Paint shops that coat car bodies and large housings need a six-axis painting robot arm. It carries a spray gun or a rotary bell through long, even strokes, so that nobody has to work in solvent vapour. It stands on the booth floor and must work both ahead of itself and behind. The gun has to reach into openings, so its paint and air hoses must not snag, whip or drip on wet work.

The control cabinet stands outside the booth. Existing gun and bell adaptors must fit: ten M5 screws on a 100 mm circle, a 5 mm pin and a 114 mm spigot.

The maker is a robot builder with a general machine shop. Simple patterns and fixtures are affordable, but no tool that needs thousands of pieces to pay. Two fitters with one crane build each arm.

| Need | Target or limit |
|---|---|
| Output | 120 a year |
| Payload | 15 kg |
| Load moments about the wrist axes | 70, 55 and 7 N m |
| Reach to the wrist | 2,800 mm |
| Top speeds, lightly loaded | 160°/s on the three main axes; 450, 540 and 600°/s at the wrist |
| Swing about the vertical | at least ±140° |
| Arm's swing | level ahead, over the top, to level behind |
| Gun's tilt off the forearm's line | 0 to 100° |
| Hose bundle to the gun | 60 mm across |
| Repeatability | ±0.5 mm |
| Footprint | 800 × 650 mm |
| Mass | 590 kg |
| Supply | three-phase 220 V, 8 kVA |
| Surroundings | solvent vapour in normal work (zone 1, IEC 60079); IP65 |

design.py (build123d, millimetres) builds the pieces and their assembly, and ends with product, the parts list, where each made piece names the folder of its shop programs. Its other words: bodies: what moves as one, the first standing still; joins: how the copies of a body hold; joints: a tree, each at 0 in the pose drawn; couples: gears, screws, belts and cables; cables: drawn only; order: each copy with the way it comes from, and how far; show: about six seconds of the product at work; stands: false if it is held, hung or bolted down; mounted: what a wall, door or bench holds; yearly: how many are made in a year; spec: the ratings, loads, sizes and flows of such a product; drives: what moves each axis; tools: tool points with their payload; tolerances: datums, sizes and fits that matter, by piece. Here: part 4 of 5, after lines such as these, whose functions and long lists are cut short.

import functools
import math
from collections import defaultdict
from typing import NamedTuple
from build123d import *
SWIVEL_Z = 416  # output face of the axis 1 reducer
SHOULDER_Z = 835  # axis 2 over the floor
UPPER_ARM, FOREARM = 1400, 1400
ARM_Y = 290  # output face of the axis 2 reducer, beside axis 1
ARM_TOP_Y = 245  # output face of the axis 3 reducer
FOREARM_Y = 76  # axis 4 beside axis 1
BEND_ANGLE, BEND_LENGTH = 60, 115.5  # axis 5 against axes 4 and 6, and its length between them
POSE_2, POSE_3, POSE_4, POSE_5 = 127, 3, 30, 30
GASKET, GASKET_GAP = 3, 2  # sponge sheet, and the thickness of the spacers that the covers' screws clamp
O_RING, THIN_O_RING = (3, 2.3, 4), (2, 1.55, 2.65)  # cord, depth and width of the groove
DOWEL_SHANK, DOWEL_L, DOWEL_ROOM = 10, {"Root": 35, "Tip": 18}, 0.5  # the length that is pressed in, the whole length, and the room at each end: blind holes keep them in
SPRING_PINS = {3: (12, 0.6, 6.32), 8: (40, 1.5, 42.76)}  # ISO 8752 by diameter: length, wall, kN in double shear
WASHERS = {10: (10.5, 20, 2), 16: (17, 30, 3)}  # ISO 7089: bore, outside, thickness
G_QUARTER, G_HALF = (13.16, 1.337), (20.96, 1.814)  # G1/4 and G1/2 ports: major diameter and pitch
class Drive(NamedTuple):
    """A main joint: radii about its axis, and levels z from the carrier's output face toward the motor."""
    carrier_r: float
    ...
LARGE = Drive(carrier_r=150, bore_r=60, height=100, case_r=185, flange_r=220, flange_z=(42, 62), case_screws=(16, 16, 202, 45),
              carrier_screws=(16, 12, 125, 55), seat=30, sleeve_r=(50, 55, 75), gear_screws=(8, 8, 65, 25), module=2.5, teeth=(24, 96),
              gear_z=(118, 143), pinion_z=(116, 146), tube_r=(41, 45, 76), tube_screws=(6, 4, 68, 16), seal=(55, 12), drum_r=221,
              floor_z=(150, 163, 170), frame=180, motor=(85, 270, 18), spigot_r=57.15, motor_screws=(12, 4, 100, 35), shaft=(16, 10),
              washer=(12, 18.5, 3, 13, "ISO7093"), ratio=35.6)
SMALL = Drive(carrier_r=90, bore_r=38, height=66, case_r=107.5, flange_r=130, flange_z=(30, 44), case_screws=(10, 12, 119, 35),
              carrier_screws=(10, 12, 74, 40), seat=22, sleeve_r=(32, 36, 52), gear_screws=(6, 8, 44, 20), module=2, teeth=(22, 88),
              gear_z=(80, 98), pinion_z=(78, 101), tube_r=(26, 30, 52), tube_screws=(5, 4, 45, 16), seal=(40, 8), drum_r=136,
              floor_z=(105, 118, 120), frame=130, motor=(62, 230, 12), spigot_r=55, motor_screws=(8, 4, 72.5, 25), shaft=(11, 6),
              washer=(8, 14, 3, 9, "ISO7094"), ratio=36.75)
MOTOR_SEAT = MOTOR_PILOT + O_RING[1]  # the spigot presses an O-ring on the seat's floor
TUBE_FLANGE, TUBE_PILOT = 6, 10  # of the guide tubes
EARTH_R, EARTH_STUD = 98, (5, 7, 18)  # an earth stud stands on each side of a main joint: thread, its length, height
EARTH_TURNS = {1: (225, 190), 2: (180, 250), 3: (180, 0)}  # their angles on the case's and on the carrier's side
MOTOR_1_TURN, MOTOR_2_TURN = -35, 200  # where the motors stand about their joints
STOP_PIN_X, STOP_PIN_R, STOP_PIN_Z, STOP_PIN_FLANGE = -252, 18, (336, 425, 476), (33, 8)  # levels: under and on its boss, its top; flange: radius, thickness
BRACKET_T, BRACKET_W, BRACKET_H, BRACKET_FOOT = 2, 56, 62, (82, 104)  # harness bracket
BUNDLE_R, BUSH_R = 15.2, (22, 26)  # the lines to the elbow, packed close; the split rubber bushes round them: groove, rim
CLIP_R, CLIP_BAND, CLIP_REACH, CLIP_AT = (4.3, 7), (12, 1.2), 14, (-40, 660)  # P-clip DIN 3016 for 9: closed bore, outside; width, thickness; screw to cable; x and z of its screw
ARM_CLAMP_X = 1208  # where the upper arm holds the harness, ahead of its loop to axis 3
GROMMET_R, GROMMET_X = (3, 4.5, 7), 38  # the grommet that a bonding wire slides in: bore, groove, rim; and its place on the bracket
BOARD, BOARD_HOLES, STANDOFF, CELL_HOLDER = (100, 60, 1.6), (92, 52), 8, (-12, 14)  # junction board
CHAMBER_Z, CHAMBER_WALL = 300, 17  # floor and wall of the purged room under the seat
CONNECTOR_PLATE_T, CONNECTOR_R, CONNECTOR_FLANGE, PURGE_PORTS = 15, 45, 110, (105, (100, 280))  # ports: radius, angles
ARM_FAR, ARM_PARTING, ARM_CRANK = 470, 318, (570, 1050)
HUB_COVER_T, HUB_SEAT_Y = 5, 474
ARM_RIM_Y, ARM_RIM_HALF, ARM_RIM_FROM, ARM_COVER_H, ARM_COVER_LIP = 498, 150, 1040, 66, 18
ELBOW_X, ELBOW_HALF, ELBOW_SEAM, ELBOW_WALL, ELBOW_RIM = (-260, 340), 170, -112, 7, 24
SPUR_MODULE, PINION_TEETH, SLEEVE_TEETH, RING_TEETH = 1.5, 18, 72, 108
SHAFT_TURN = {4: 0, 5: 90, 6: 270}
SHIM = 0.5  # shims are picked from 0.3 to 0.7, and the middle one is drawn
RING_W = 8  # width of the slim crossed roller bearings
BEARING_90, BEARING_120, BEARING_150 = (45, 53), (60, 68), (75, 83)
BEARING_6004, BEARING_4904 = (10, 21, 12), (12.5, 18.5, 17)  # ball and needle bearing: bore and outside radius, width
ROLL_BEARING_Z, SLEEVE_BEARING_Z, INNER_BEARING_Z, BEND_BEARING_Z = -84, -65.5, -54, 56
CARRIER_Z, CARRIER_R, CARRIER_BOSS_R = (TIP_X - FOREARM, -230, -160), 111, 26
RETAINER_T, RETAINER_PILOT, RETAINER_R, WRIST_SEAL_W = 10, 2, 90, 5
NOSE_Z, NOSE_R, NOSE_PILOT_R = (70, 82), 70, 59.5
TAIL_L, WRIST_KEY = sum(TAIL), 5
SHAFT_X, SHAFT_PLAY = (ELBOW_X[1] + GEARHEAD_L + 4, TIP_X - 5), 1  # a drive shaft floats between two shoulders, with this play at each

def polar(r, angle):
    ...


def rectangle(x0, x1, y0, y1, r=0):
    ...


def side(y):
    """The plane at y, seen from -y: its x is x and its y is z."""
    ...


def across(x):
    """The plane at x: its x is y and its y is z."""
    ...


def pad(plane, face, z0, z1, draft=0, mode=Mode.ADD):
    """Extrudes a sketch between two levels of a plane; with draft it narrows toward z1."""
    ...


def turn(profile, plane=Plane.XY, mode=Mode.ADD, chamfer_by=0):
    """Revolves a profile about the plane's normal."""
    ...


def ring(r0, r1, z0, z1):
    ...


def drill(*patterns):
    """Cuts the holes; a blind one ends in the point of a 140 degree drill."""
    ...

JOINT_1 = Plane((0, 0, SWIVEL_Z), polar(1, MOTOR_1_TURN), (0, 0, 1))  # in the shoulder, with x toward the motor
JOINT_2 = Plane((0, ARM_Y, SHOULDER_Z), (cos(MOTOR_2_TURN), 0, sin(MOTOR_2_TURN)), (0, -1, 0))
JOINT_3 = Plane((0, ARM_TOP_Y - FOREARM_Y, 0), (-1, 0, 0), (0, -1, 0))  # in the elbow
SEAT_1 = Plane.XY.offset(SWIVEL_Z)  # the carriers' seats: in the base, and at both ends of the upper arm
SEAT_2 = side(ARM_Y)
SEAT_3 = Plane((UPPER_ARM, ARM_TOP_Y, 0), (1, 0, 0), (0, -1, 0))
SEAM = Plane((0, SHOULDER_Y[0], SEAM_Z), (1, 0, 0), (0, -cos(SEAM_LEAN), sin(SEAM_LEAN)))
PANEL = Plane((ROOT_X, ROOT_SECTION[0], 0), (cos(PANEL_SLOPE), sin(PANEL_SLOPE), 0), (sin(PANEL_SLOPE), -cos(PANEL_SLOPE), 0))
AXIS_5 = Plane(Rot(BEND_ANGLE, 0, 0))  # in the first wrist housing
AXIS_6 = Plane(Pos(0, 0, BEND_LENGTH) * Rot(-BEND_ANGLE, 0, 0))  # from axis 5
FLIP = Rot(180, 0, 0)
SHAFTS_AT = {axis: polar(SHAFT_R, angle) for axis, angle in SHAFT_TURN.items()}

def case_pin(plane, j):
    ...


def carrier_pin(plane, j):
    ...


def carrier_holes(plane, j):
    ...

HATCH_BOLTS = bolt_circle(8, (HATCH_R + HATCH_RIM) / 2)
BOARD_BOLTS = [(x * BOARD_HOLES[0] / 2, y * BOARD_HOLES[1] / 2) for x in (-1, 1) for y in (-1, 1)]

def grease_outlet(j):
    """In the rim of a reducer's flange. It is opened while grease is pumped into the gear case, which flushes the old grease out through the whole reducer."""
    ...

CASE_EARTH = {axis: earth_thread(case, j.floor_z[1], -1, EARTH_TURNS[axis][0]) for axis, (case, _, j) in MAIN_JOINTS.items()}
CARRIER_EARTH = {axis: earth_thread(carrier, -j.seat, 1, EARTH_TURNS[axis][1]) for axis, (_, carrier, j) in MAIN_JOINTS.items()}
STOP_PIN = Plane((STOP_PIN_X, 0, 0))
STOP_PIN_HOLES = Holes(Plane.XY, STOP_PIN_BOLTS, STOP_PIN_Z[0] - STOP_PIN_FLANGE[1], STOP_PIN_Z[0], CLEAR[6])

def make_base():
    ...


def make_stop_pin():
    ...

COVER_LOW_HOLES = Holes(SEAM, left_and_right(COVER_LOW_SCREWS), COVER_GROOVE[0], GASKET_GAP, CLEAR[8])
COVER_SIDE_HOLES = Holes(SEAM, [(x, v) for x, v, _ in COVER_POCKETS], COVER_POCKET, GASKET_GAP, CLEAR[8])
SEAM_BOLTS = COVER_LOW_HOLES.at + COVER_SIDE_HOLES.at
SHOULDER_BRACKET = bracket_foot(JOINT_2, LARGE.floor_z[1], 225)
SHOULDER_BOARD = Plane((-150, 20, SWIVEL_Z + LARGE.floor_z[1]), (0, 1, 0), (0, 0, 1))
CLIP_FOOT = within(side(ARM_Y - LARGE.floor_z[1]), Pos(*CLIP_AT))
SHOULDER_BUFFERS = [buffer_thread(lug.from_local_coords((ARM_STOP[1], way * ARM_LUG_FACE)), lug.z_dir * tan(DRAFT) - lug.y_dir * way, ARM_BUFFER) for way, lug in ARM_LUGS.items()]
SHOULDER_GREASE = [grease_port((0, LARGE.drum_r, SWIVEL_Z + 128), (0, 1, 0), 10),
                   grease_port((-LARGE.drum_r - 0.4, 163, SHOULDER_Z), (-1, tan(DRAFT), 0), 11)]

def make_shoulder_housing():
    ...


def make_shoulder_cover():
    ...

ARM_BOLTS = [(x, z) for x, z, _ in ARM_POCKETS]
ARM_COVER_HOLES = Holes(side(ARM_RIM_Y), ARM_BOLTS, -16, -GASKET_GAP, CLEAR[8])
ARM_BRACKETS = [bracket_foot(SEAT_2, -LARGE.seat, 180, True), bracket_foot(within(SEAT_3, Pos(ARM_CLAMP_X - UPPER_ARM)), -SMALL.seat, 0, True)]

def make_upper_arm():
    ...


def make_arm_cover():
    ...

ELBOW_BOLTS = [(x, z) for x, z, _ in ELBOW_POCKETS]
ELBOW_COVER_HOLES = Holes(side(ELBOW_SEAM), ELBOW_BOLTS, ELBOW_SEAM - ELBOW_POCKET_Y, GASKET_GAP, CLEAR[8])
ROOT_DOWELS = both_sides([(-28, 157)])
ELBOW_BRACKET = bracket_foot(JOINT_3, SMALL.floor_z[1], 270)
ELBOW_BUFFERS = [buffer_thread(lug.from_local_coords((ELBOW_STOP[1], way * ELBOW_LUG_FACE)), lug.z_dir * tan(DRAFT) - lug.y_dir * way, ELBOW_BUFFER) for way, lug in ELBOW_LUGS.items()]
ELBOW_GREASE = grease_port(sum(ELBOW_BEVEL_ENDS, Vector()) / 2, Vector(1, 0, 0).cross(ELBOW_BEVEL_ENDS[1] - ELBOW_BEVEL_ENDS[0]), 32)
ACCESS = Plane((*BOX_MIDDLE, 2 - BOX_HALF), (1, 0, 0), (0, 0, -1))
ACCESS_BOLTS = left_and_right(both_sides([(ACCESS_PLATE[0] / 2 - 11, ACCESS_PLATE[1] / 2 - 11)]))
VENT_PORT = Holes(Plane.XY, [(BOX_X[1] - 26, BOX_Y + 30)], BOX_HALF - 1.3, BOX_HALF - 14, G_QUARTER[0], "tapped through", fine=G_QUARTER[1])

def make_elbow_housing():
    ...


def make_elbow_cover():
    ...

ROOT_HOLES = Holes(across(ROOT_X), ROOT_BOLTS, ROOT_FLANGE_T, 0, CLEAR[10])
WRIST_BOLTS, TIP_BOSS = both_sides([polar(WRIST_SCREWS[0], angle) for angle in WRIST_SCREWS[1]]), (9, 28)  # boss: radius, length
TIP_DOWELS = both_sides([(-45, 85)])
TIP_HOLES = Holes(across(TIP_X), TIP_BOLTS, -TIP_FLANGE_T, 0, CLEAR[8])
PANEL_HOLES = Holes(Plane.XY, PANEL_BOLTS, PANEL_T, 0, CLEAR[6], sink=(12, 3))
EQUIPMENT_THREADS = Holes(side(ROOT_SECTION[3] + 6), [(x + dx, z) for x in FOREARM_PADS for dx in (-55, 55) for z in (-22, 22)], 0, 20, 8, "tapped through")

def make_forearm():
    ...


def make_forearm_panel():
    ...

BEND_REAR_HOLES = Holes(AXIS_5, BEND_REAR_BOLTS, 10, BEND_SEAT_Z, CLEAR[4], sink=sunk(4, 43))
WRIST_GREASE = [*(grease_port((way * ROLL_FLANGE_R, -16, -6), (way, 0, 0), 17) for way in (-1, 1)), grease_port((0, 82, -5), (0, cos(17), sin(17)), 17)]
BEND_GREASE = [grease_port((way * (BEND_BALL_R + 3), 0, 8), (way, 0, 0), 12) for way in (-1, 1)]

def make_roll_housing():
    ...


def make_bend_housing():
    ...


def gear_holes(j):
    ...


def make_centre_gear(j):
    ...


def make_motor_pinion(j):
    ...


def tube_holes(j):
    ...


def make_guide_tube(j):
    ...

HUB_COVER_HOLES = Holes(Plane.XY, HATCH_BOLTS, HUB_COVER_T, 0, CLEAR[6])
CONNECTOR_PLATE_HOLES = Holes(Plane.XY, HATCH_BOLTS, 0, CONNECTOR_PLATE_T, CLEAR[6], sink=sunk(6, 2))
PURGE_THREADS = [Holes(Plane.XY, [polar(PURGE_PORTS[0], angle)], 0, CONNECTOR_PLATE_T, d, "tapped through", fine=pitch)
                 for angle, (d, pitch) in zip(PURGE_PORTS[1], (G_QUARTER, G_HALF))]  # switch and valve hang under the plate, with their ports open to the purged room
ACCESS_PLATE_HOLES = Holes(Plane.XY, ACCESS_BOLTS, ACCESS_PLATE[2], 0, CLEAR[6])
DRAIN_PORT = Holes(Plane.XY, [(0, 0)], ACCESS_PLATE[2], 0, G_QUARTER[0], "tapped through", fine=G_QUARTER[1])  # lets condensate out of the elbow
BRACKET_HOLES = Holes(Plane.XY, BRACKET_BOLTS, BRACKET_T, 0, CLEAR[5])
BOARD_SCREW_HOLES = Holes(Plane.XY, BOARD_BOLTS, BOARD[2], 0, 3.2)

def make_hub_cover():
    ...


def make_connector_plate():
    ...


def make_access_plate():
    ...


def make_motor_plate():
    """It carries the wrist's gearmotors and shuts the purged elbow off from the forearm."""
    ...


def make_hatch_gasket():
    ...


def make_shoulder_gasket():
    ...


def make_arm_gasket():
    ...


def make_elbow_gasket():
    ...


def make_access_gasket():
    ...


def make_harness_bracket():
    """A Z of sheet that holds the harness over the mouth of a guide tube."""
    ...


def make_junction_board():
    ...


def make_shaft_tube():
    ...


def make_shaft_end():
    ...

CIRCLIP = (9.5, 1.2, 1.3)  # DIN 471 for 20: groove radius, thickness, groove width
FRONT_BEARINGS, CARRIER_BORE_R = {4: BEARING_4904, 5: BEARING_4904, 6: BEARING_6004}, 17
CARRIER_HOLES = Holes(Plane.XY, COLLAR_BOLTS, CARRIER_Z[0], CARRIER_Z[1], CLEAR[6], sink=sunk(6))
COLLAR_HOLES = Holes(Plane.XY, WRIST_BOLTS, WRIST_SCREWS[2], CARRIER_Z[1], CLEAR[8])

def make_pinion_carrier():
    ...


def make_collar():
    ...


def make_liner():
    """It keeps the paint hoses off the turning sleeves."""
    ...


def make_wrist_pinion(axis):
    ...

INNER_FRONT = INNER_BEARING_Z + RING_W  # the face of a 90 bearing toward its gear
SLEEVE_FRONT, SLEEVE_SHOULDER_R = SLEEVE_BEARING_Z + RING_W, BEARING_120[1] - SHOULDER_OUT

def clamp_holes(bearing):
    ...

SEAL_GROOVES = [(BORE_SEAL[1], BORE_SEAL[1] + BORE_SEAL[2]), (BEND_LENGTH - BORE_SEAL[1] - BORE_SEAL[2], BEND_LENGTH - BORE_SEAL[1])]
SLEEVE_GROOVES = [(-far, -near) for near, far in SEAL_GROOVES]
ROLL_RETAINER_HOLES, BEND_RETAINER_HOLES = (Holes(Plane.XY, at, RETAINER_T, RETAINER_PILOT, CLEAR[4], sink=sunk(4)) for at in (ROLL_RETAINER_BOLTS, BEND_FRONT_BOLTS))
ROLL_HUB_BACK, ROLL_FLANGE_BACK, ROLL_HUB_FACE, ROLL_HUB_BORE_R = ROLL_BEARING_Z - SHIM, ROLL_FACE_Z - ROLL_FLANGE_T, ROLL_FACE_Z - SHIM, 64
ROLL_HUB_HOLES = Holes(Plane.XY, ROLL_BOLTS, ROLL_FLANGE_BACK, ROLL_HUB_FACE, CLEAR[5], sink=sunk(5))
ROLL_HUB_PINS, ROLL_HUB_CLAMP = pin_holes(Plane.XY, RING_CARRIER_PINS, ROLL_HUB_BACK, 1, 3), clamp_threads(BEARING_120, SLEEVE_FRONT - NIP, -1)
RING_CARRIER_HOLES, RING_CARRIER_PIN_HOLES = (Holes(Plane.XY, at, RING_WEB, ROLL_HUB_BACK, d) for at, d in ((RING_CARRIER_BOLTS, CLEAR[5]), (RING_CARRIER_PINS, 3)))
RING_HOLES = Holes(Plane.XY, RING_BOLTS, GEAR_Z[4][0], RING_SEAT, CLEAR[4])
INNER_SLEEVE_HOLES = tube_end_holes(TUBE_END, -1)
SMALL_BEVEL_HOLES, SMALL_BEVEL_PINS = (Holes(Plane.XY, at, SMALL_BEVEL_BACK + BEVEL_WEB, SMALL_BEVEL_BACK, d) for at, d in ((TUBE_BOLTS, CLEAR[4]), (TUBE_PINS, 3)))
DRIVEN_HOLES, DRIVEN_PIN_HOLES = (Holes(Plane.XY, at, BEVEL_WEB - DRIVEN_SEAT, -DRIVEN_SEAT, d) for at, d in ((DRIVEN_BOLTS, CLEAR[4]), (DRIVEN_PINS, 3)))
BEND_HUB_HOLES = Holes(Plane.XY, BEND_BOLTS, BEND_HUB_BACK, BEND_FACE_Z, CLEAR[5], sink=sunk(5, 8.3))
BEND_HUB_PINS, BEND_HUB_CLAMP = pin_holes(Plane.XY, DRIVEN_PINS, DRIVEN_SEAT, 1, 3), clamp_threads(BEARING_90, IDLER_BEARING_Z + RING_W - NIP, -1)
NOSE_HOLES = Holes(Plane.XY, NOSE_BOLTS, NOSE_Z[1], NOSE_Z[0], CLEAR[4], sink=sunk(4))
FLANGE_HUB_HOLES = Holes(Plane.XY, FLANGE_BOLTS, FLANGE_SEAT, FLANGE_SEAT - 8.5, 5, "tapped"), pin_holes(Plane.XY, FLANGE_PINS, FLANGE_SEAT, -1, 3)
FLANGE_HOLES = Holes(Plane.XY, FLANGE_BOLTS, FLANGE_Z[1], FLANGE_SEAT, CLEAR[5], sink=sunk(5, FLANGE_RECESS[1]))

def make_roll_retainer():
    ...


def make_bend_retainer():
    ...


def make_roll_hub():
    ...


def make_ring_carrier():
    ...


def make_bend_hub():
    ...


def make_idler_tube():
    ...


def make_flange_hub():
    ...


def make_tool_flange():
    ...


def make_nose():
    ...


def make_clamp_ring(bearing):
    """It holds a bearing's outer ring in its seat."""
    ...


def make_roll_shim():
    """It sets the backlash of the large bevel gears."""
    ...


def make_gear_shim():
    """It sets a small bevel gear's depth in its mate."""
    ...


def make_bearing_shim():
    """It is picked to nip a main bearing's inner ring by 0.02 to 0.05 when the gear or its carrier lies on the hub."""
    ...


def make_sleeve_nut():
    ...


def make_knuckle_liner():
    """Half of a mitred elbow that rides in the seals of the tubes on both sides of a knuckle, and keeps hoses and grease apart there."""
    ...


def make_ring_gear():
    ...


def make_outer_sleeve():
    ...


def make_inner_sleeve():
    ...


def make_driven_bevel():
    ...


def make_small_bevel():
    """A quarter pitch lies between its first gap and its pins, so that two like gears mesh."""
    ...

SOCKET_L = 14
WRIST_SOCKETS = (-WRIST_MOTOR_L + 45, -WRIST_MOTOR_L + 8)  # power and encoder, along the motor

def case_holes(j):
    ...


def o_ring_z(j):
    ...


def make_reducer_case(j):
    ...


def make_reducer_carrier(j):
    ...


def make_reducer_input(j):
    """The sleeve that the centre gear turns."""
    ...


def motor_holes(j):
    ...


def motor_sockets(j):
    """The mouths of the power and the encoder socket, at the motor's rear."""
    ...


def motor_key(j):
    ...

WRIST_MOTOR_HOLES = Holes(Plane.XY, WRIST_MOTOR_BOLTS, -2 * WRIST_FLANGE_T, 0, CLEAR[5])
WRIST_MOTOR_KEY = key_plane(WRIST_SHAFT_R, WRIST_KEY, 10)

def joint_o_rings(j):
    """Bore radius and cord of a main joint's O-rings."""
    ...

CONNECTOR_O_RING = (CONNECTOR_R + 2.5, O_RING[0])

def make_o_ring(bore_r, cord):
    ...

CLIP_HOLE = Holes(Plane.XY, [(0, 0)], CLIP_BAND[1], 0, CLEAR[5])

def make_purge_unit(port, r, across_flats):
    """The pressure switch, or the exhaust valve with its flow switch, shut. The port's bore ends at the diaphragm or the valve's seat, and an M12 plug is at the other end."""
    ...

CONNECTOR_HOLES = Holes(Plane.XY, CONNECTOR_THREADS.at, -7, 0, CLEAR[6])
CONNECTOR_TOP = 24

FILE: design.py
@functools.cache
def make_harness_connector():
    half = CONNECTOR_FLANGE / 2
    with BuildPart() as connector:
        pad(Plane.XY, rectangle(-half, half, -half, half, 9), CONNECTOR_HOLES.mouth, 0)
        turn([(0, -15), (CONNECTOR_R - 6, -15), (CONNECTOR_R - 6, -45), (CONNECTOR_R - 0.5, -45), (CONNECTOR_R - 0.5, CONNECTOR_TOP), (0, CONNECTOR_TOP)], chamfer_by=1)
        turn(ring(CONNECTOR_O_RING[0] - 0.5, CONNECTOR_O_RING[0] - 0.5 + O_RING[2], -O_RING[1], 0), mode=Mode.SUBTRACT)
        drill(CONNECTOR_HOLES)
    return connector.part


FLOOR = Location()
ARM = Pos(0, 0, SHOULDER_Z) * Rot(0, -POSE_2, 0)
ELBOW = ARM * Pos(UPPER_ARM, FOREARM_Y, 0) * Rot(0, 90 - POSE_3, 0)
MOTOR_PLATE = ELBOW * across(ELBOW_X[1]).location
WRIST = ELBOW * across(FOREARM).location
ROLL = WRIST * Rot(0, 0, POSE_4)
SLEEVES = ROLL * Rot(0, 0, POSE_5)
BEND = ROLL * AXIS_5.location * Rot(0, 0, POSE_5)
TOOL = BEND * AXIS_6.location
CONNECTOR_PLATE = Pos(0, 0, CHAMBER_Z - GASKET_GAP - CONNECTOR_PLATE_T)
HUB_COVER = ARM * side(HUB_SEAT_Y + GASKET_GAP).location * FLIP
ACCESS_COVER = ELBOW * ACCESS.offset(GASKET_GAP).location
ELBOW_BOARD = ACCESS_COVER * FLIP
SHAFT_BODIES = {4: "roll shaft", 5: "bend shaft", 6: "flange shaft"}
SHARES = {4: ["roll"], 5: ["roll", "outer sleeve"], 6: ["roll", "outer sleeve", "inner sleeve"]}


def shaft_chain(axis):
    return [f"{SHAFT_BODIES[axis]} with {share}" for share in SHARES[axis][:-1]] + [SHAFT_BODIES[axis]]


class Joint(NamedTuple):
    axis: int
    name: str
    drive: Drive
    size: str
    frame: Location  # of the case, with x toward the motor
    seat: Location  # of the carrier
    case_body: str
    carrier_body: str


SWIVEL = Joint(1, "swivel", LARGE, "Large", JOINT_1.location, SEAT_1.location, "shoulder", "base")
SHOULDER = Joint(2, "shoulder", LARGE, "Large", JOINT_2.location, ARM * SEAT_2.location, "shoulder", "upper arm")
ELBOW_JOINT = Joint(3, "elbow", SMALL, "Small", ELBOW * JOINT_3.location, ARM * SEAT_3.location, "forearm", "upper arm")

# ================================================================ every copy's place, in the order of assembly
PLACES, BODIES, JOINS = defaultdict(list), defaultdict(list, base=[]), []


def up(frame, sign=1):
    return [round(sign * v, 6) for v in Plane(frame).z_dir]


def point(frame, *at):
    return [round(v, 3) for v in (frame * Pos(*at)).position]


def put(name, body, *places):
    """Notes copies of a piece on a body, and gives their names."""
    copies = [f"{name}-{len(PLACES[name]) + 1 + k}" for k in range(len(places))]
    PLACES[name] += places
    BODIES[body] += copies
    return copies


def step(copies, way=None, travel=0, *further):
    """The copies come from so far along a way; `further` moves lead on from there out of a housing."""
    if further:
        return {"put": copies, "path": [[round(v * travel, 3) for v in way], *([round(v, 3) for v in move] for move in further)]}
    return {"put": copies, "from": way, "travel": travel} if way else {"put": copies}


def group(name, steps, way, travel):
    return [{"group": name, "steps": steps}, step([f"@{name}"], way, travel)]


def joined(copies, to, how):
    JOINS.extend([copy, to, how] for copy in copies)
    return copies


def screws(body, frame, holes, size, length, *further):
    seats = [frame * at for at in holes.seats]
    return step(put(f"Cap screw M{size}x{length}", body, *seats), up(seats[0]), length + 2, *further)


def screws_on_washers(body, frame, holes, size, length):
    """Where a high preload bears on a casting."""
    seats = [frame * at for at in holes.seats]
    heads = [at * Pos(0, 0, WASHERS[size][2]) for at in seats]
    return [step(put(f"Washer M{size}", body, *seats), up(seats[0]), 10), step(put(f"Cap screw M{size}x{length}", body, *heads), up(seats[0]), length + 2)]


def screwed_in(name, body, frame, ports, travel):
    return [step(put(name, body, *(frame * at for at in port.mouths())), up(frame * port.mouths()[0]), travel) for port in ports]


def spring_pins(body, frame, holes, into, travel):
    """Driven in until half their length stands in the holes."""
    places = [frame * at * Pos(0, 0, SPRING_PINS[holes.d][0] / 2) for at in holes.mouths()]
    return step(joined(put(f"Spring pin {holes.d}", body, *places), into, "press"), up(places[0]), travel)


def under_cover(name, body, face, bolts, size, way=1, travel=30):
    """A gasket with its spacers, on a joint face whose cover lies on the `way` side."""
    middle = face * Pos(0, 0, way * GASKET_GAP / 2)
    return [step(put(name, body, middle * Pos(0, 0, -GASKET / 2)), up(face, way), travel),
            step(put(f"Gasket spacer M{size}", body, *(middle * Pos(x, y, -GASKET_GAP / 2) for x, y in bolts)), up(face, way), 10)]


def roller_bearing(bearing, place, outer_body, inner_body, way):
    name = f"Crossed roller {2 * bearing[0]}"
    return step(put(f"{name} outer ring", outer_body, place) + put(f"{name} inner ring", inner_body, place), up(place, way), 60)


def reducer_steps(joint):
    """The reducer with its centre gear and guide tube, bolted into its housing."""
    j, size, at, gear = joint.drive, joint.size, joint.frame, f"{joint.name} gear"
    case = put(f"{size} reducer case", joint.case_body, at)
    tube = [step(put(f"{size} guide tube", joint.carrier_body, joint.seat)), step(put(f"{size} tube O-ring", joint.carrier_body, joint.seat * Pos(0, 0, TUBE_PILOT / 2)), up(at), 15)]
    steps = [step(case + put(f"{size} reducer carrier", joint.carrier_body, joint.seat) + put(f"{size} reducer input", gear, at)),
             *screwed_in("Grease plug", joint.case_body, at, [grease_outlet(j)], 12),
             step(put(f"{size} case O-ring", joint.case_body, at * Pos(0, 0, o_ring_z(j))), up(at), 60),
             step(put(f"{size} centre gear", gear, at), up(at), 30),
             screws(gear, at, gear_holes(j), j.gear_screws[0], j.gear_screws[3]),
             *group(f"{joint.name} guide tube", tube, up(at, -1), 200),
             screws(joint.carrier_body, joint.seat, tube_holes(j), j.tube_screws[0], j.tube_screws[3])]
    return [*group(f"{joint.name} reducer", steps, up(at, -1), 160), spring_pins(joint.case_body, at, case_pin(Plane.XY, j), case[0], 45),
            screws(joint.case_body, at, case_holes(j), j.case_screws[0], j.case_screws[3])]


def seal_step(joint, housing):
    at = joint.frame * Pos(0, 0, joint.drive.floor_z[2]) * FLIP
    return step(joined(put(f"{joint.size} tube seal", joint.case_body, at), housing, "press"), up(joint.frame), 30)


def on_floor(frame, floor):
    """Where an O-ring lies on the floor of a groove or seat."""
    return frame * Pos(0, 0, floor + O_RING[0] / 2)


def carrier_seal_step(joint):
    return step(put(f"{joint.size} carrier O-ring", joint.carrier_body, on_floor(joint.seat, -O_RING[1])), up(joint.seat), 15)


def carrier_steps(joint, link, casting):
    size, _, _, length = joint.drive.carrier_screws
    return [spring_pins(joint.carrier_body, joint.seat, carrier_pin(Plane.XY, joint.drive), casting, 55),
            *screws_on_washers(joint.carrier_body, joint.seat, carrier_holes(Plane.XY, joint.drive), size, length),
            *screwed_in("Earth stud", joint.carrier_body, link, [CARRIER_EARTH[joint.axis]], 12)]


def gear_case_steps(joint, link, housing, inlet):
    """Seal, plug and earth stud of a joint's gear case. A grease nipple takes a plug's place only while grease is changed."""
    return [seal_step(joint, housing), *screwed_in("Grease plug", joint.case_body, link, [inlet], 12),
            *screwed_in("Earth stud", joint.case_body, link, [CASE_EARTH[joint.axis]], 12)]


def motor_steps(joint, *way_out):
    """The motor with its pinion."""
    j, size, rotor = joint.drive, joint.size, f"{joint.name} rotor"
    at = joint.frame * Pos(j.centres, 0, 0)
    meshed = at * Rot(0, 0, 180 / j.teeth[0])
    end, key = meshed * Pos(0, 0, j.pinion_z[0]), meshed * motor_key(j).location
    steps = [step(put(f"{size} motor stator", joint.case_body, at) + put(f"{size} motor rotor", rotor, meshed)),
             step(put(f"{size} motor key", rotor, key), up(key), 12),
             step(put(f"{size} motor pinion", rotor, meshed), up(at, -1), 40),
             step(put(f"{size} end washer", rotor, end), up(at, -1), 10),
             step(put(f"{size} end screw with thread lock", rotor, end * FLIP * Pos(0, 0, j.washer[2])), up(at, -1), 30)]
    return [step(put(f"{size} motor O-ring", joint.case_body, on_floor(at, j.floor_z[2] - MOTOR_SEAT)), up(at), 15),
            {"group": f"{joint.name} motor", "steps": steps}, step([f"@{joint.name} motor"], up(at), 70, *way_out),
            screws(joint.case_body, at, motor_holes(j), j.motor_screws[0], j.motor_screws[3]) | {"travel": 500}]


def bracket_steps(body, foot, bush, with_wire=True):
    bracket = put("Harness bracket", body, foot)
    rubbers = put(bush, body, foot * Pos(0, 0, BRACKET_H - BRACKET_T)) + (put("Wire grommet", body, foot * Pos(GROMMET_X, 0, BRACKET_H - BRACKET_T)) if with_wire else [])
    return [step(bracket, up(foot), 30), screws(body, foot, BRACKET_HOLES, 5, 8), step(joined(rubbers, bracket[0], "snap"), up(foot), 15)]


def board_steps(body, floor, *way_out):
    board = floor * Pos(0, 0, STANDOFF)
    return [step(put("Standoff", body, *(floor * Pos(*at) for at in BOARD_BOLTS)), up(floor), 70, *way_out),
            step(put("Junction board", body, board), up(floor), 70, *way_out), screws(body, board, BOARD_SCREW_HOLES, 3, 6, [62 * v for v in up(floor)], *way_out)]


def base_steps():
    connector = [step(put("Harness connector", "base", CONNECTOR_PLATE)), step(put("Connector O-ring", "base", on_floor(CONNECTOR_PLATE, -O_RING[1])), [0, 0, 1], 40)]
    plate = [step(put("Connector plate", "base", CONNECTOR_PLATE)), *group("connector", connector, [0, 0, -1], 40), screws("base", CONNECTOR_PLATE, CONNECTOR_HOLES, 6, 16),
             *(s for name, port in zip(("Pressure switch", "Exhaust valve"), PURGE_THREADS) for s in screwed_in(name, "base", CONNECTOR_PLATE, [port], 20))]
    shoulder = [step(put("Shoulder housing", "shoulder", FLOOR)), *reducer_steps(SWIVEL)]
    pin = STOP_PIN.location
    return [step(put("Base", "base", FLOOR)), step(put("Stop pin", "base", pin), [0, 0, -1], 150), screws("base", pin, STOP_PIN_HOLES, 6, 20),
            step(joined(put("Stop sleeve", "base", pin * Pos(0, 0, STOP_PIN_Z[1])), "Stop pin-1", "press"), [0, 0, 1], 60), carrier_seal_step(SWIVEL),
            *group("shoulder", shoulder, [0, 0, 1], 120), *carrier_steps(SWIVEL, FLOOR, "Base-1"),
            *under_cover("Hatch gasket", "base", Pos(0, 0, CHAMBER_Z), HATCH_BOLTS, 6, -1), *group("connector plate", plate, [0, 0, -1], 100),
            screws("base", CONNECTOR_PLATE, CONNECTOR_PLATE_HOLES, 6, 25)]


def shoulder_steps():
    return [*reducer_steps(SHOULDER), *(s for joint, inlet in zip((SWIVEL, SHOULDER), SHOULDER_GREASE) for s in gear_case_steps(joint, FLOOR, "Shoulder housing-1", inlet)),
            *screwed_in("Shoulder buffer", "shoulder", FLOOR, SHOULDER_BUFFERS, 22),
            *bracket_steps("shoulder", SHOULDER_BRACKET.location, "Harness clamp"), *board_steps("shoulder", SHOULDER_BOARD.location, (0, -400, 0)),
            step(put("Cable clip", "shoulder", CLIP_FOOT.location), up(CLIP_FOOT.location), 30), screws("shoulder", CLIP_FOOT.location, CLIP_HOLE, 5, 8),
            *motor_steps(SWIVEL, (-30, -30, 0), (0, -300, 200)), *motor_steps(SHOULDER, (40, 0, 0), (0, -400, 0))]


def upper_arm_steps():
    arm = [step(put("Upper arm", "upper arm", ARM)), carrier_seal_step(SHOULDER), carrier_seal_step(ELBOW_JOINT)]
    return [*group("upper arm", arm, [0, 1, 0], 120), *carrier_steps(SHOULDER, ARM, "Upper arm-1"), *bracket_steps("upper arm", ARM * ARM_BRACKETS[0].location, "Harness guide")]


def elbow_steps():
    elbow = [step(put("Elbow housing", "forearm", ELBOW)), *reducer_steps(ELBOW_JOINT), *gear_case_steps(ELBOW_JOINT, ELBOW, "Elbow housing-1", ELBOW_GREASE),
             *screwed_in("Elbow buffer", "forearm", ELBOW, ELBOW_BUFFERS, 20),
             *bracket_steps("forearm", ELBOW * ELBOW_BRACKET.location, "Harness clamp"), *motor_steps(ELBOW_JOINT, (0, -200, 0))]
    return [*group("elbow", elbow, [0, -1, 0], 80), *carrier_steps(ELBOW_JOINT, ARM, "Upper arm-1"),
            *bracket_steps("upper arm", ARM * ARM_BRACKETS[1].location, "Harness clamp", with_wire=False)]


def on_shaft(frame, axis):
    """A drive shaft's frame, turned so that a gap of its pinion faces the wrist's axis."""
    return frame * Pos(*SHAFTS_AT[axis]) * Rot(0, 0, SHAFT_TURN[axis] + 180 / PINION_TEETH)


def pressed_dowels(name, frame, places, into):
    return joined([put(f"{name} {kind}", "forearm", frame * Pos(*at))[0] for kind, at in zip(("dowel", "diamond pin"), places)], into, "press")


def forearm_steps():
    ahead, back = up(WRIST), up(WRIST, -1)
    plate, shafts = [step(put("Motor plate", "forearm", MOTOR_PLATE))], []
    for axis, shaft in SHAFT_BODIES.items():
        at, turning, rotor = MOTOR_PLATE * Pos(*SHAFTS_AT[axis]), on_shaft(MOTOR_PLATE, axis), shaft.replace("shaft", "rotor")
        key = at * WRIST_MOTOR_KEY.location
        motor = [step(put("Wrist motor stator", "forearm", at) + put("Wrist motor rotor", rotor, at)), step(put("Wrist motor key", rotor, key), up(key), 8)]
        plate += [step(put("Gearhead case", "forearm", at) + put("Gearhead input", rotor, at) + put("Gearhead output", shaft, turning), back, 110),
                  *group(shaft.replace("shaft", "motor"), motor, back, 40), screws("forearm", at, WRIST_MOTOR_HOLES, 5, 25)]
        near, far = (turning * Pos(0, 0, x - ELBOW_X[1]) for x in SHAFT_X)
        tube = put("Shaft tube", shaft, near * Pos(0, 0, TAIL_L))
        ends = joined(put("Shaft end", shaft, near, far * FLIP), tube[0], "weld")
        shafts += group(shaft, [step(tube), step(ends[:1], back, 30), step(ends[1:], ahead, 30)], ahead, 780)
    dowels = pressed_dowels("Root", MOTOR_PLATE * Pos(0, 0, -DOWEL_SHANK), ROOT_DOWELS, "Elbow housing-1")
    return [step(dowels, ahead, 20), *group("wrist drives", plate, ahead, 200), step(put("Forearm", "forearm", ELBOW), ahead, 120),
            *screws_on_washers("forearm", ELBOW, ROOT_HOLES, 10, 50), *screwed_in("Blanking screw", "forearm", ELBOW, [EQUIPMENT_THREADS], 12), *shafts]


def ball_bearing(place, cage, shaft):
    return [copy for part, body in (("outer ring", "forearm"), ("cage", cage), ("inner ring", shaft)) for copy in put(f"Pinion bearing {part}", body, place)]


def pinion_carrier_steps():
    ahead, back = up(WRIST), up(WRIST, -1)
    steps = [step(put("Pinion carrier", "forearm", WRIST))]
    for axis, shaft in SHAFT_BODIES.items():
        at, cages = on_shaft(WRIST, axis), [*shaft_chain(axis), shaft]
        pinion, seat_at = put(shaft.replace("shaft", "pinion").capitalize(), shaft, at), at * Pos(0, 0, CARRIER_Z[2] - FRONT_BEARINGS[axis][2])
        rear = ball_bearing(at * Pos(0, 0, CARRIER_Z[0]), cages[0], shaft)
        joined(rear[2:], pinion[0], "press")
        if FRONT_BEARINGS[axis] == BEARING_4904:
            front = joined(put("Needle bearing ring", "forearm", seat_at), "Pinion carrier-1", "press") + put("Needle bearing cage", cages[1], seat_at)
        else:
            front = ball_bearing(seat_at, cages[1], shaft)
            joined(front[2:], pinion[0], "press")
        steps += [step(front, ahead, 20), step(pinion, ahead, 140), step(rear, back, 50),
                  step(joined(put("Circlip", shaft, at * Pos(0, 0, CARRIER_Z[0] - CIRCLIP[1])), pinion[0], "snap"), back, 40)]
    return [*steps, step(pressed_dowels("Tip", WRIST * Pos(0, 0, CARRIER_Z[0] + DOWEL_SHANK) * FLIP, TIP_DOWELS, "Pinion carrier-1"), back, 20)]


def small_bevel_steps(body, at, tube):
    return [step(put("Gear shim", body, at * Pos(0, 0, INNER_FRONT)), up(at), 15), step(put("Small bevel gear", body, at), up(at), 30),
            spring_pins(body, at, INNER_SLEEVE_HOLES[1], tube, 20), screws(body, at, SMALL_BEVEL_HOLES, 4, 12)]


def clamped_bearing_steps(bearing, face, outer_body, inner_body):
    """A bearing goes into its seat and gets its clamp ring; `face` is on the bearing, with +z out of the seat."""
    return [roller_bearing(bearing, face * Pos(0, 0, -RING_W), outer_body, inner_body, 1), step(put(f"Clamp ring {2 * bearing[0]}", outer_body, face), up(face), 20),
            screws(outer_body, face, clamp_holes(bearing), 3, 10)]


def sealed_tube(name, body, at, grooves, way, travel):
    """A tube with its seals, which are folded to go in."""
    tube = put(name, body, at)
    seals = [step(joined(put("Bore seal", body, at * Pos(0, 0, z)), tube[0], "snap"), up(at, -1 if z > 0 else 1), 35) for z, _ in sorted(grooves, key=lambda g: -abs(g[0]))]
    return group(body, [step(tube), *seals], way, travel)


def knuckle_liner(body, at, way):
    first = put("Knuckle liner", body, at)
    second = joined(put("Knuckle liner", body, at * AXIS_5.location * Rot(0, 180, 0)), first[0], "weld")
    return group(f"{body} liner", [step(first), step(second, up(at * AXIS_5.location), 20)], way, 35)


def retainer_steps(name, body, at):
    retainer = put(name, body, at)
    seal = put("Wrist seal", body, at * Pos(0, 0, RETAINER_T) * FLIP)
    return [step(retainer), step(joined(seal, retainer[0], "press"), up(at), 15)]


def nose_steps():
    ahead = up(TOOL)
    return [step(put("Nose", "bend", TOOL)), step(joined(put("Flange seal", "bend", TOOL * Pos(0, 0, NOSE_Z[1]) * FLIP), "Nose-1", "press"), ahead, 15),
            *clamped_bearing_steps(BEARING_90, TOOL * FLIP * Pos(0, 0, INNER_FRONT), "bend", "flange"),
            *sealed_tube("Flange hub", "flange", TOOL, SEAL_GROOVES[:1], ahead, 60), *small_bevel_steps("flange", TOOL * FLIP, "Flange hub-1"),
            step(put("Tool flange", "flange", TOOL), ahead, 20), spring_pins("flange", TOOL, FLANGE_HUB_HOLES[1], "Flange hub-1", 30), screws("flange", TOOL, FLANGE_HOLES, 5, 16)]


def bend_steps():
    ahead, back, far = up(BEND), up(BEND, -1), BEND * Pos(0, 0, BEND_LENGTH)
    aside, retainer = Plane(BEND).y_dir, ROLL * AXIS_5.location * Pos(0, 0, BEND_BEARING_Z + RING_W)
    return [step(put("Bend hub", "bend", BEND)), *clamped_bearing_steps(BEARING_90, far * Pos(0, 0, INNER_FRONT), "bend", "idler"),
            *sealed_tube("Idler tube", "idler", BEND, SEAL_GROOVES, back, 60), *small_bevel_steps("idler", far, "Idler tube-1"), *knuckle_liner("bend", TOOL * FLIP, ahead),
            step(put("Bend housing", "bend", TOOL), ahead, 15, 15 * aside, 80 * Vector(ahead)), screws("bend", BEND, BEND_HUB_HOLES, 5, 20),
            *screwed_in("Grease plug", "bend", TOOL, BEND_GREASE, 12), *group("bend retainer", retainer_steps("Bend retainer", "roll", retainer), back, 60),
            roller_bearing(BEARING_150, BEND * Pos(0, 0, BEND_BEARING_Z), "roll", "bend", -1), step(put("Bearing shim", "bend", BEND * Pos(0, 0, BEND_BEARING_Z - SHIM)), back, 30),
            step(put("Driven bevel gear", "bend", BEND * FLIP), back, 40), spring_pins("bend", BEND, BEND_HUB_PINS, "Bend hub-1", 25), screws("bend", BEND * FLIP, DRIVEN_HOLES, 4, 16),
            *small_bevel_steps("idler", BEND * FLIP, "Idler tube-1")]


def roll_steps():
    ahead, back = up(ROLL), up(ROLL, -1)
    return [step(put("Roll hub", "roll", ROLL)), *clamped_bearing_steps(BEARING_120, ROLL * Pos(0, 0, SLEEVE_FRONT), "roll", "outer sleeve"),
            step(put("Outer sleeve", "outer sleeve", SLEEVES), ahead, 100), step(put("Sleeve nut", "outer sleeve", SLEEVES), back, 80),
            *clamped_bearing_steps(BEARING_90, SLEEVES * Pos(0, 0, INNER_FRONT), "outer sleeve", "inner sleeve"),
            *sealed_tube("Inner sleeve", "inner sleeve", SLEEVES, SLEEVE_GROOVES, back, 130), *small_bevel_steps("inner sleeve", SLEEVES, "Inner sleeve-1"),
            *knuckle_liner("roll", ROLL, ahead), step(put("Roll shim", "roll", ROLL * Pos(0, 0, ROLL_HUB_FACE)), ahead, 130),
            step(put("Roll housing", "roll", ROLL), ahead, 130), screws("roll", ROLL, ROLL_HUB_HOLES, 5, 16), *screwed_in("Grease plug", "roll", ROLL, WRIST_GREASE, 12),
            *group("bend", bend_steps(), up(BEND), 70), screws("roll", PLACES["Bend retainer"][0], BEND_RETAINER_HOLES, 4, 12) | {"travel": 35}, screws("roll", ROLL, BEND_REAR_HOLES, 4, 20),
            *group("nose", nose_steps(), up(TOOL), 70), screws("bend", TOOL, NOSE_HOLES, 4, 16)]

def wrist_steps():
    ahead, back, retainer = up(WRIST), up(WRIST, -1), WRIST * Pos(0, 0, ROLL_BEARING_Z + RING_W)
    wrist = [step(put("Collar", "forearm", WRIST)), roller_bearing(BEARING_150, WRIST * Pos(0, 0, ROLL_BEARING_Z), "forearm", "roll", 1),
             *group("roll retainer", retainer_steps("Roll retainer", "forearm", retainer), ahead, 30), screws("forearm", retainer, ROLL_RETAINER_HOLES, 4, 12),
             *group("roll", roll_steps(), ahead, 110), step(put("Bearing shim", "roll", ROLL * Pos(0, 0, ROLL_HUB_BACK)), back, 180), step(put("Ring carrier", "roll", ROLL), back, 180),
             spring_pins("roll", ROLL, ROLL_HUB_PINS, "Roll hub-1", 25), screws("roll", ROLL, RING_CARRIER_HOLES, 5, 20),
             step(put("Ring gear", "roll", ROLL), back, 170), screws("roll", ROLL, RING_HOLES, 4, 20),
             *group("pinion carrier", pinion_carrier_steps(), back, 170), screws("forearm", WRIST, CARRIER_HOLES, 6, 25), step(put("Liner", "forearm", WRIST), back, 230)]
    from_front = [step(put("Cap screw M8x100", "forearm", WRIST * at), ahead, 103, ((WRIST * Pos(x, y)).position - WRIST.position) / 2) for at, (x, y) in zip(COLLAR_HOLES.seats, WRIST_BOLTS)]
    return [*group("wrist", wrist, ahead, 60), *from_front, screws("forearm", ELBOW, TIP_HOLES, 8, 30)]


def cover_steps():
    access = [step(put("Access plate", "forearm", ACCESS_COVER)), *screwed_in("Drain plug", "forearm", ACCESS_COVER, [DRAIN_PORT], 12), *board_steps("forearm", ELBOW_BOARD)]
    panel = ELBOW * PANEL.location
    return [step(put("Forearm panel", "forearm", panel), [0, -1, 0], 23, 12 * Vector(up(WRIST, -1)), (0, -80, 0)), step(put("Button screw", "forearm", *(panel * at for at in PANEL_HOLES.seats)), up(panel), 16),
            *under_cover("Elbow gasket", "forearm", ELBOW * side(ELBOW_SEAM).location, ELBOW_BOLTS, 8), step(put("Elbow cover", "forearm", ELBOW), [0, -1, 0], 120),
            screws("forearm", ELBOW, ELBOW_COVER_HOLES, 8, 40), *screwed_in("Purge nozzle", "forearm", ELBOW, [VENT_PORT], 40),
            *under_cover("Access gasket", "forearm", ELBOW * ACCESS.location, ACCESS_BOLTS, 6), *group("access plate", access, up(ACCESS_COVER), 50),
            screws("forearm", ACCESS_COVER, ACCESS_PLATE_HOLES, 6, 20),
            *under_cover("Arm gasket", "upper arm", ARM * side(ARM_RIM_Y).location, ARM_BOLTS, 8, -1), step(put("Arm cover", "upper arm", ARM), [0, 1, 0], 40),
            screws("upper arm", ARM, ARM_COVER_HOLES, 8, 30),
            *under_cover("Hatch gasket", "upper arm", ARM * side(HUB_SEAT_Y).location, HATCH_BOLTS, 6, -1), step(put("Hub cover", "upper arm", HUB_COVER), [0, 1, 0], 30),
            screws("upper arm", HUB_COVER, HUB_COVER_HOLES, 6, 16),
            *under_cover("Shoulder gasket", "shoulder", SEAM.location, SEAM_BOLTS, 8, travel=250),
            step(put("Shoulder cover", "shoulder", FLOOR), up(SEAM.location), 260),
            screws("shoulder", FLOOR, COVER_LOW_HOLES, 8, 25), screws("shoulder", FLOOR, COVER_SIDE_HOLES, 8, 40)]


# Every screw gets medium thread lock, which also seals the threads that open into a gear case. Metal faces that close a gear case or the purged rooms, the wrist's
# flanges and the forearm panel get flange sealant, and the pipe threads get thread sealant. None of these is drawn
ORDER = [*base_steps(), *shoulder_steps(), *upper_arm_steps(), *elbow_steps(), *forearm_steps(), *wrist_steps(), *cover_steps()]

# ================================================================ harness
# The lines are torsion cable for 360 degrees a metre, laid untwisted at mid-range. They are held only at the connector and at three clamps, and have these lengths to twist in:
# axis 1, 990 mm and a loop under the shoulder's roof, 162 degrees a metre; axis 2, 1550 mm up the arm, 84; axis 3, 770 mm and a loop under the arm's cover, 208.
BESIDE_R = 30  # the three lines that end in the shoulder lie on this circle in axis 1, and hang in free loops of 560 mm and more; a clip keeps the encoder trunk's twist off the board's plug
X, Y, Z = Vector(1, 0, 0), Vector(0, 1, 0), Vector(0, 0, 1)
HARNESS_START, TUBE_MOUTH = CONNECTOR_PLATE.position.Z + CONNECTOR_TOP, SWIVEL_Z + LARGE.floor_z[2] + 3
BUSH_2 = (ARM_Y - LARGE.floor_z[1] - BRACKET_H, ARM_Y + LARGE.seat + BRACKET_H)
BUSH_3 = (ARM_TOP_Y + SMALL.seat + BRACKET_H, ARM_TOP_Y - FOREARM_Y - SMALL.floor_z[1] - BRACKET_H)
BEND_R, RISER_Y, ROOF_Z, LOOP_Y = 50, -95, 950, 430  # where the trunk rises in the shoulder, and where its two loops start
FALL_Y, LOOP_R = BUSH_2[0] - 6 - BEND_R, (UPPER_ARM - ARM_CLAMP_X) / 2
ROOF_R, TWIST_2, TWIST_3 = (FALL_Y - RISER_Y) / 2, 90 - POSE_2, POSE_3 - 90
TRUNK_TURNS = (124, 310, 0, 259, 200, 55)  # where each line lies in the bundle
TRUNK = [  # body, frame, place, way, and the twist since the last place
    ("base", FLOOR, (0, 0, HARNESS_START), Z, 0), ("shoulder", FLOOR, (0, 0, TUBE_MOUTH + 10), Z, 0), ("shoulder", FLOOR, (0, RISER_Y / 2, 705), (0, -0.7, 1), 0),
    ("shoulder", FLOOR, (0, RISER_Y, 810), Z, 0), ("shoulder", FLOOR, (0, RISER_Y, ROOF_Z), Z, 0), ("shoulder", FLOOR, (0, RISER_Y + ROOF_R, ROOF_Z + ROOF_R), Y, 0),
    ("shoulder", FLOOR, (0, FALL_Y, ROOF_Z), -Z, 0), ("shoulder", FLOOR, (0, FALL_Y, SHOULDER_Z + BEND_R), -Z, 0), ("shoulder", FLOOR, (0, BUSH_2[0] - 6, SHOULDER_Z), Y, 0),
    ("upper arm", ARM, (0, BUSH_2[1], 0), Y, 0), ("upper arm", ARM, (BEND_R, BUSH_2[1] + BEND_R, 0), X, 0), ("upper arm", ARM, (ARM_CRANK[0], BUSH_2[1] + BEND_R, 0), X, TWIST_2),
    ("upper arm", ARM, (ARM_CLAMP_X - BEND_R, BUSH_3[0] - BEND_R, 0), X, 0), ("upper arm", ARM, (ARM_CLAMP_X, BUSH_3[0], 0), Y, 0), ("upper arm", ARM, (ARM_CLAMP_X, LOOP_Y, 0), Y, 0),
    ("upper arm", ARM, (UPPER_ARM - LOOP_R, LOOP_Y + LOOP_R, 0), X, TWIST_3 / 4), ("upper arm", ARM, (UPPER_ARM, LOOP_Y, 0), -Y, TWIST_3 / 4),
    ("upper arm", ARM, (UPPER_ARM, ARM_TOP_Y + SMALL.seat, 0), -Y, TWIST_3 / 4), ("forearm", ELBOW, (0, BUSH_3[1] + 8, 0), -Y, TWIST_3 / 4), ("forearm", ELBOW, (0, BUSH_3[1] - 8, 0), -Y, 0)]
BOARD_SOCKETS = [(-30, 14), *((x, -16) for x in (-33, -11, 11, 33))]  # the trunk's, then the encoders'
PLUG_H = 12


def way_points(body, frame, *stations):
    return [[body, point(frame, *at), [round(v, 5) for v in Vector(point(frame, *(1000 * Vector(way).normalized()))) / 1000 - frame.position / 1000]] for at, way in stations]


def in_trunk(line, d):
    """The way of one of the six lines, which keeps its place in the bundle round every bend."""
    offset, last, points = Vector(*polar(BUNDLE_R - d / 2, TRUNK_TURNS[line] - TWIST_2 - TWIST_3)), Z, []
    for body, frame, at, way, twist in TRUNK:
        (_, middle, way), = way_points(body, frame, (at, way))
        bend = last.cross(Vector(way))
        if bend.length > 1e-3:
            offset = offset.rotate(Axis((0, 0, 0), bend), last.get_angle(Vector(way)))
        offset, last = offset.rotate(Axis((0, 0, 0), way), twist), Vector(way)
        points.append([body, [round(v, 2) for v in Vector(middle) + offset], way])
    return points


def beside_trunk(angle, r):
    """Through axis 1."""
    return (way_points("base", FLOOR, ((*polar(BESIDE_R, angle), HARNESS_START), Z))
            + way_points("shoulder", FLOOR, ((*polar(BESIDE_R, angle), TUBE_MOUTH), Z), ((*polar(r, angle), TUBE_MOUTH + 50), Z)))


def at_motor(joint, socket):
    return way_points(joint.case_body, joint.frame * Pos(joint.drive.centres, 0), (motor_sockets(joint.drive)[socket], -Z))


def at_wrist_motor(axis, socket):
    return way_points("forearm", MOTOR_PLATE * Pos(*SHAFTS_AT[axis]), ((-29 - SOCKET_L, 0, WRIST_SOCKETS[socket]), X))


def at_board(body, floor, socket, way):
    return way_points(body, floor, ((*BOARD_SOCKETS[socket], STANDOFF + BOARD[2] + PLUG_H), way))


def through_clip():
    return way_points("shoulder", CLIP_FOOT.location, *(((x, -CLIP_REACH, CLIP_R[1]), -X) for x in (CLIP_BAND[0], -CLIP_BAND[0])))


def to_earth_stud(body, link, foot, stud):
    """Through a bracket's grommet, and over to the stud beside it."""
    grip, lug = link * foot.location * Pos(GROMMET_X, 0, BRACKET_H), link * stud.mouths()[0] * Pos(0, 0, EARTH_STUD[2])
    out = Vector(up(grip))
    span = (lug.position - grip.position).project_to_plane(Plane((0, 0, 0), z_dir=out))
    return way_points(body, FLOOR, (grip.position - 6 * out, out), (grip.position + 4 * out, out), (grip.position + span / 2 + 36 * out, span), (lug.position, -out))


def loop_to_stud(body, link, stud, mouth):
    """From the mouth of a guide tube to the stud beside it, with slack for the joint's whole turn."""
    lug = link * stud.mouths()[0] * Pos(0, 0, EARTH_STUD[2])
    span, out = lug.position - mouth.position, Vector(up(lug))
    return way_points(body, FLOOR, (mouth.position + span / 2 + 70 * out, span), (lug.position, -out))


def bonding_wire(joint, turns, carrier_end, case_end):
    """From stud to stud through a joint's guide tube, beside the other lines, so that no fault current passes a bearing.
    Where no grommet holds it, it is tied to the line beside it; the ties aren't drawn"""
    j, r = joint.drive, joint.drive.tube_r[0] - 3.5
    return [*([body, at, [-v for v in way]] for body, at, way in reversed(carrier_end)), *way_points(joint.carrier_body, joint.seat, ((*polar(r, turns[0]), -j.seat - 4), Z)),
            *way_points(joint.case_body, joint.frame, ((*polar(r, turns[1]), j.floor_z[2] + 4), Z)), *case_end]


def cable(d, finish, *ways):
    return {"d": d, "finish": finish, "through": [p for way in ways for p in way]}


def harness():
    power, signal, air, earth = "orange plastic", "black plastic", "blue plastic", "green and yellow plastic"
    shoulder, elbow = functools.partial(way_points, "shoulder", FLOOR), functools.partial(way_points, "forearm", ELBOW)
    shoulder_board, base_turn, base_lug = SHOULDER_BOARD.location, EARTH_TURNS[1][1], SWIVEL_Z - LARGE.seat - EARTH_STUD[2]
    in_base = way_points("base", FLOOR, ((*polar(68, base_turn), base_lug - 26), polar(1, base_turn)), ((*polar(EARTH_R, base_turn), base_lug), Z))
    return [
        cable(17, power, beside_trunk(MOTOR_1_TURN, 39), shoulder(((*polar(39, MOTOR_1_TURN), 870), Z), ((*polar(125, MOTOR_1_TURN), 950), polar(1, MOTOR_1_TURN))), at_motor(SWIVEL, 0)),
        cable(17, power, beside_trunk(MOTOR_1_TURN + 180, 39), shoulder(((-32, -50, 712), -Y), ((-32, -160, 730), -Y), ((-115, -232, 748), -X)), at_motor(SHOULDER, 0)),
        cable(9, signal, beside_trunk(MOTOR_1_TURN + 90, 36), shoulder(((65, 65, 725), (1, 1, 0)), ((75, 115, 685), (-1, 0.5, -2))), through_clip(),
              shoulder(((-130, 50, 655), (-1, -2, 0))), at_board("shoulder", shoulder_board, 0, -Z)),
        cable(6, signal, at_board("shoulder", shoulder_board, 1, Z), shoulder(((-110, -60, 650), (1, -2, 0)), ((0, -140, 720), Z), ((10, -130, 860), Z), ((66, -108, 915), X)), at_motor(SWIVEL, 1)),
        cable(6, signal, at_board("shoulder", shoulder_board, 2, Z), shoulder(((-138, -40, 665), -Y), ((-141, -170, 680), -Y), ((-141, -215, 735), Z)), at_motor(SHOULDER, 1)),
        cable(12, power, in_trunk(0, 12), elbow(((-13, -175, 0), -Y), ((-84, -245, 0), -X)), at_motor(ELBOW_JOINT, 0)),
        *(cable(9, power, in_trunk(axis - 3, 9), elbow(((105, -135, z), X)), at_wrist_motor(axis, 0)) for axis, z in ((4, 0), (5, 85), (6, -45))),
        cable(11, signal, in_trunk(4, 11), elbow(((-8, -110, -14), -Y), ((-10, -180, -100), -Z)), at_board("forearm", ELBOW_BOARD, 0, -Z)),
        cable(10, air, in_trunk(5, 10), elbow(((-6, -130, 14), -Y), ((60, -220, 70), (1, -0.6, 1)), ((*VENT_PORT.at[0], VENT_PORT.mouth - 32), Z))),
        cable(6, signal, at_board("forearm", ELBOW_BOARD, 1, Z), elbow(((-50, -235, -90), (-1, -0.6, 1)), ((-95, -235, -25), (-0.5, 0.2, 1))), at_motor(ELBOW_JOINT, 1)),
        *(cable(6, signal, at_board("forearm", ELBOW_BOARD, socket, Z), elbow(((x, -175, z), (1, 0.6, 1))), at_wrist_motor(axis, 1))
          for axis, socket, x, z in ((5, 2, 100, 10), (4, 3, 115, -50), (6, 4, 125, -110))),
        cable(6, earth, way_points("base", FLOOR, ((*polar(37, 235), HARNESS_START), Z), ((*CARRIER_EARTH[1].at[0], base_lug), Z))),
        cable(5, earth, bonding_wire(SWIVEL, (base_turn, 255), in_base, loop_to_stud("shoulder", FLOOR, CASE_EARTH[1], SWIVEL.frame * Pos(*polar(LARGE.tube_r[0], 255), LARGE.floor_z[2])))),
        cable(5, earth, bonding_wire(SHOULDER, (210, 200), to_earth_stud("upper arm", ARM, ARM_BRACKETS[0], CARRIER_EARTH[2]), to_earth_stud("shoulder", FLOOR, SHOULDER_BRACKET, CASE_EARTH[2]))),
        cable(5, earth, bonding_wire(ELBOW_JOINT, (0, 270), loop_to_stud("upper arm", ARM, CARRIER_EARTH[3], ELBOW_JOINT.seat * Pos(SMALL.tube_r[0], 0, -SMALL.seat)),
                                     to_earth_stud("forearm", ELBOW, ELBOW_BRACKET, CASE_EARTH[3]))),
    ]


if __name__ == "__main__":
    assembly = Compound(children=[
        *[at * make_connector_plate() for at in PLACES["Connector plate"]],  # Connector plate
        *[at * make_shoulder_housing() for at in PLACES["Shoulder housing"]],  # Shoulder housing
        *[at * make_guide_tube(LARGE) for at in PLACES["Large guide tube"]],  # Large guide tube
        *[at * make_centre_gear(LARGE) for at in PLACES["Large centre gear"]],  # Large centre gear
        *[at * make_base() for at in PLACES["Base"]],  # Base
        *[at * make_stop_pin() for at in PLACES["Stop pin"]],  # Stop pin
        *[at * make_hatch_gasket() for at in PLACES["Hatch gasket"]],  # Hatch gasket
        *[at * make_harness_bracket() for at in PLACES["Harness bracket"]],  # Harness bracket
        *[at * make_junction_board() for at in PLACES["Junction board"]],  # Junction board
        *[at * make_motor_pinion(LARGE) for at in PLACES["Large motor pinion"]],  # Large motor pinion
        *[at * make_upper_arm() for at in PLACES["Upper arm"]],  # Upper arm
        *[at * make_elbow_housing() for at in PLACES["Elbow housing"]],  # Elbow housing
        *[at * make_guide_tube(SMALL) for at in PLACES["Small guide tube"]],  # Small guide tube
        *[at * make_centre_gear(SMALL) for at in PLACES["Small centre gear"]],  # Small centre gear
        *[at * make_motor_pinion(SMALL) for at in PLACES["Small motor pinion"]],  # Small motor pinion
        *[at * make_motor_plate() for at in PLACES["Motor plate"]],  # Motor plate
        *[at * make_shaft_tube() for at in PLACES["Shaft tube"]],  # Shaft tube
        *[at * make_shaft_end() for at in PLACES["Shaft end"]],  # Shaft end
        *[at * make_forearm() for at in PLACES["Forearm"]],  # Forearm
        *[at * make_collar() for at in PLACES["Collar"]],  # Collar
        *[at * make_roll_retainer() for at in PLACES["Roll retainer"]],  # Roll retainer
        *[at * make_roll_hub() for at in PLACES["Roll hub"]],  # Roll hub
        *[at * make_outer_sleeve() for at in PLACES["Outer sleeve"]],  # Outer sleeve
        *[at * make_sleeve_nut() for at in PLACES["Sleeve nut"]],  # Sleeve nut
        *[at * make_inner_sleeve() for at in PLACES["Inner sleeve"]],  # Inner sleeve
        *[at * make_small_bevel() for at in PLACES["Small bevel gear"]],  # Small bevel gear
        *[at * make_knuckle_liner() for at in PLACES["Knuckle liner"]],  # Knuckle liner
        *[at * make_roll_shim() for at in PLACES["Roll shim"]],  # Roll shim
        *[at * make_roll_housing() for at in PLACES["Roll housing"]],  # Roll housing
        *[at * make_idler_tube() for at in PLACES["Idler tube"]],  # Idler tube
        *[at * make_bend_hub() for at in PLACES["Bend hub"]],  # Bend hub
        *[at * make_gear_shim() for at in PLACES["Gear shim"]],  # Gear shim
        *[at * make_bearing_shim() for at in PLACES["Bearing shim"]],  # Bearing shim
        *[at * make_bend_housing() for at in PLACES["Bend housing"]],  # Bend housing
        *[at * make_bend_retainer() for at in PLACES["Bend retainer"]],  # Bend retainer
        *[at * make_driven_bevel() for at in PLACES["Driven bevel gear"]],  # Driven bevel gear
        *[at * make_nose() for at in PLACES["Nose"]],  # Nose
        *[at * make_clamp_ring(BEARING_90) for at in PLACES["Clamp ring 90"]],  # Clamp ring 90
        *[at * make_clamp_ring(BEARING_120) for at in PLACES["Clamp ring 120"]],  # Clamp ring 120
        *[at * make_flange_hub() for at in PLACES["Flange hub"]],  # Flange hub
        *[at * make_tool_flange() for at in PLACES["Tool flange"]],  # Tool flange
        *[at * make_ring_carrier() for at in PLACES["Ring carrier"]],  # Ring carrier
        *[at * make_ring_gear() for at in PLACES["Ring gear"]],  # Ring gear
        *[at * make_pinion_carrier() for at in PLACES["Pinion carrier"]],  # Pinion carrier
        *[at * make_wrist_pinion(4) for at in PLACES["Roll pinion"]],  # Roll pinion
        *[at * make_wrist_pinion(5) for at in PLACES["Bend pinion"]],  # Bend pinion
        *[at * make_wrist_pinion(6) for at in PLACES["Flange pinion"]],  # Flange pinion
        *[at * make_liner() for at in PLACES["Liner"]],  # Liner
        *[at * make_access_plate() for at in PLACES["Access plate"]],  # Access plate
        *[at * make_forearm_panel() for at in PLACES["Forearm panel"]],  # Forearm panel
        *[at * make_elbow_gasket() for at in PLACES["Elbow gasket"]],  # Elbow gasket
        *[at * make_elbow_cover() for at in PLACES["Elbow cover"]],  # Elbow cover
        *[at * make_access_gasket() for at in PLACES["Access gasket"]],  # Access gasket
        *[at * make_arm_gasket() for at in PLACES["Arm gasket"]],  # Arm gasket
        *[at * make_arm_cover() for at in PLACES["Arm cover"]],  # Arm cover
        *[at * make_hub_cover() for at in PLACES["Hub cover"]],  # Hub cover
        *[at * make_shoulder_gasket() for at in PLACES["Shoulder gasket"]],  # Shoulder gasket
        *[at * make_shoulder_cover() for at in PLACES["Shoulder cover"]],  # Shoulder cover
        *[at * make_harness_connector() for at in PLACES["Harness connector"]],  # Harness connector
        *[at * make_o_ring(*CONNECTOR_O_RING) for at in PLACES["Connector O-ring"]],  # Connector O-ring
        *[at * make_purge_unit(G_QUARTER, 14, 22) for at in PLACES["Pressure switch"]],  # Pressure switch
        *[at * make_purge_unit(G_HALF, 22, 27) for at in PLACES["Exhaust valve"]],  # Exhaust valve
        *[at * make_reducer_case(LARGE) for at in PLACES["Large reducer case"]],  # Large reducer case
        *[at * make_o_ring(*joint_o_rings(LARGE)["tube"]) for at in PLACES["Large tube O-ring"]],  # Large tube O-ring
        *[at * make_reducer_carrier(LARGE) for at in PLACES["Large reducer carrier"]],  # Large reducer carrier
        *[at * make_reducer_input(LARGE) for at in PLACES["Large reducer input"]],  # Large reducer input
        *[at * make_o_ring(*joint_o_rings(LARGE)["case"]) for at in PLACES["Large case O-ring"]],  # Large case O-ring
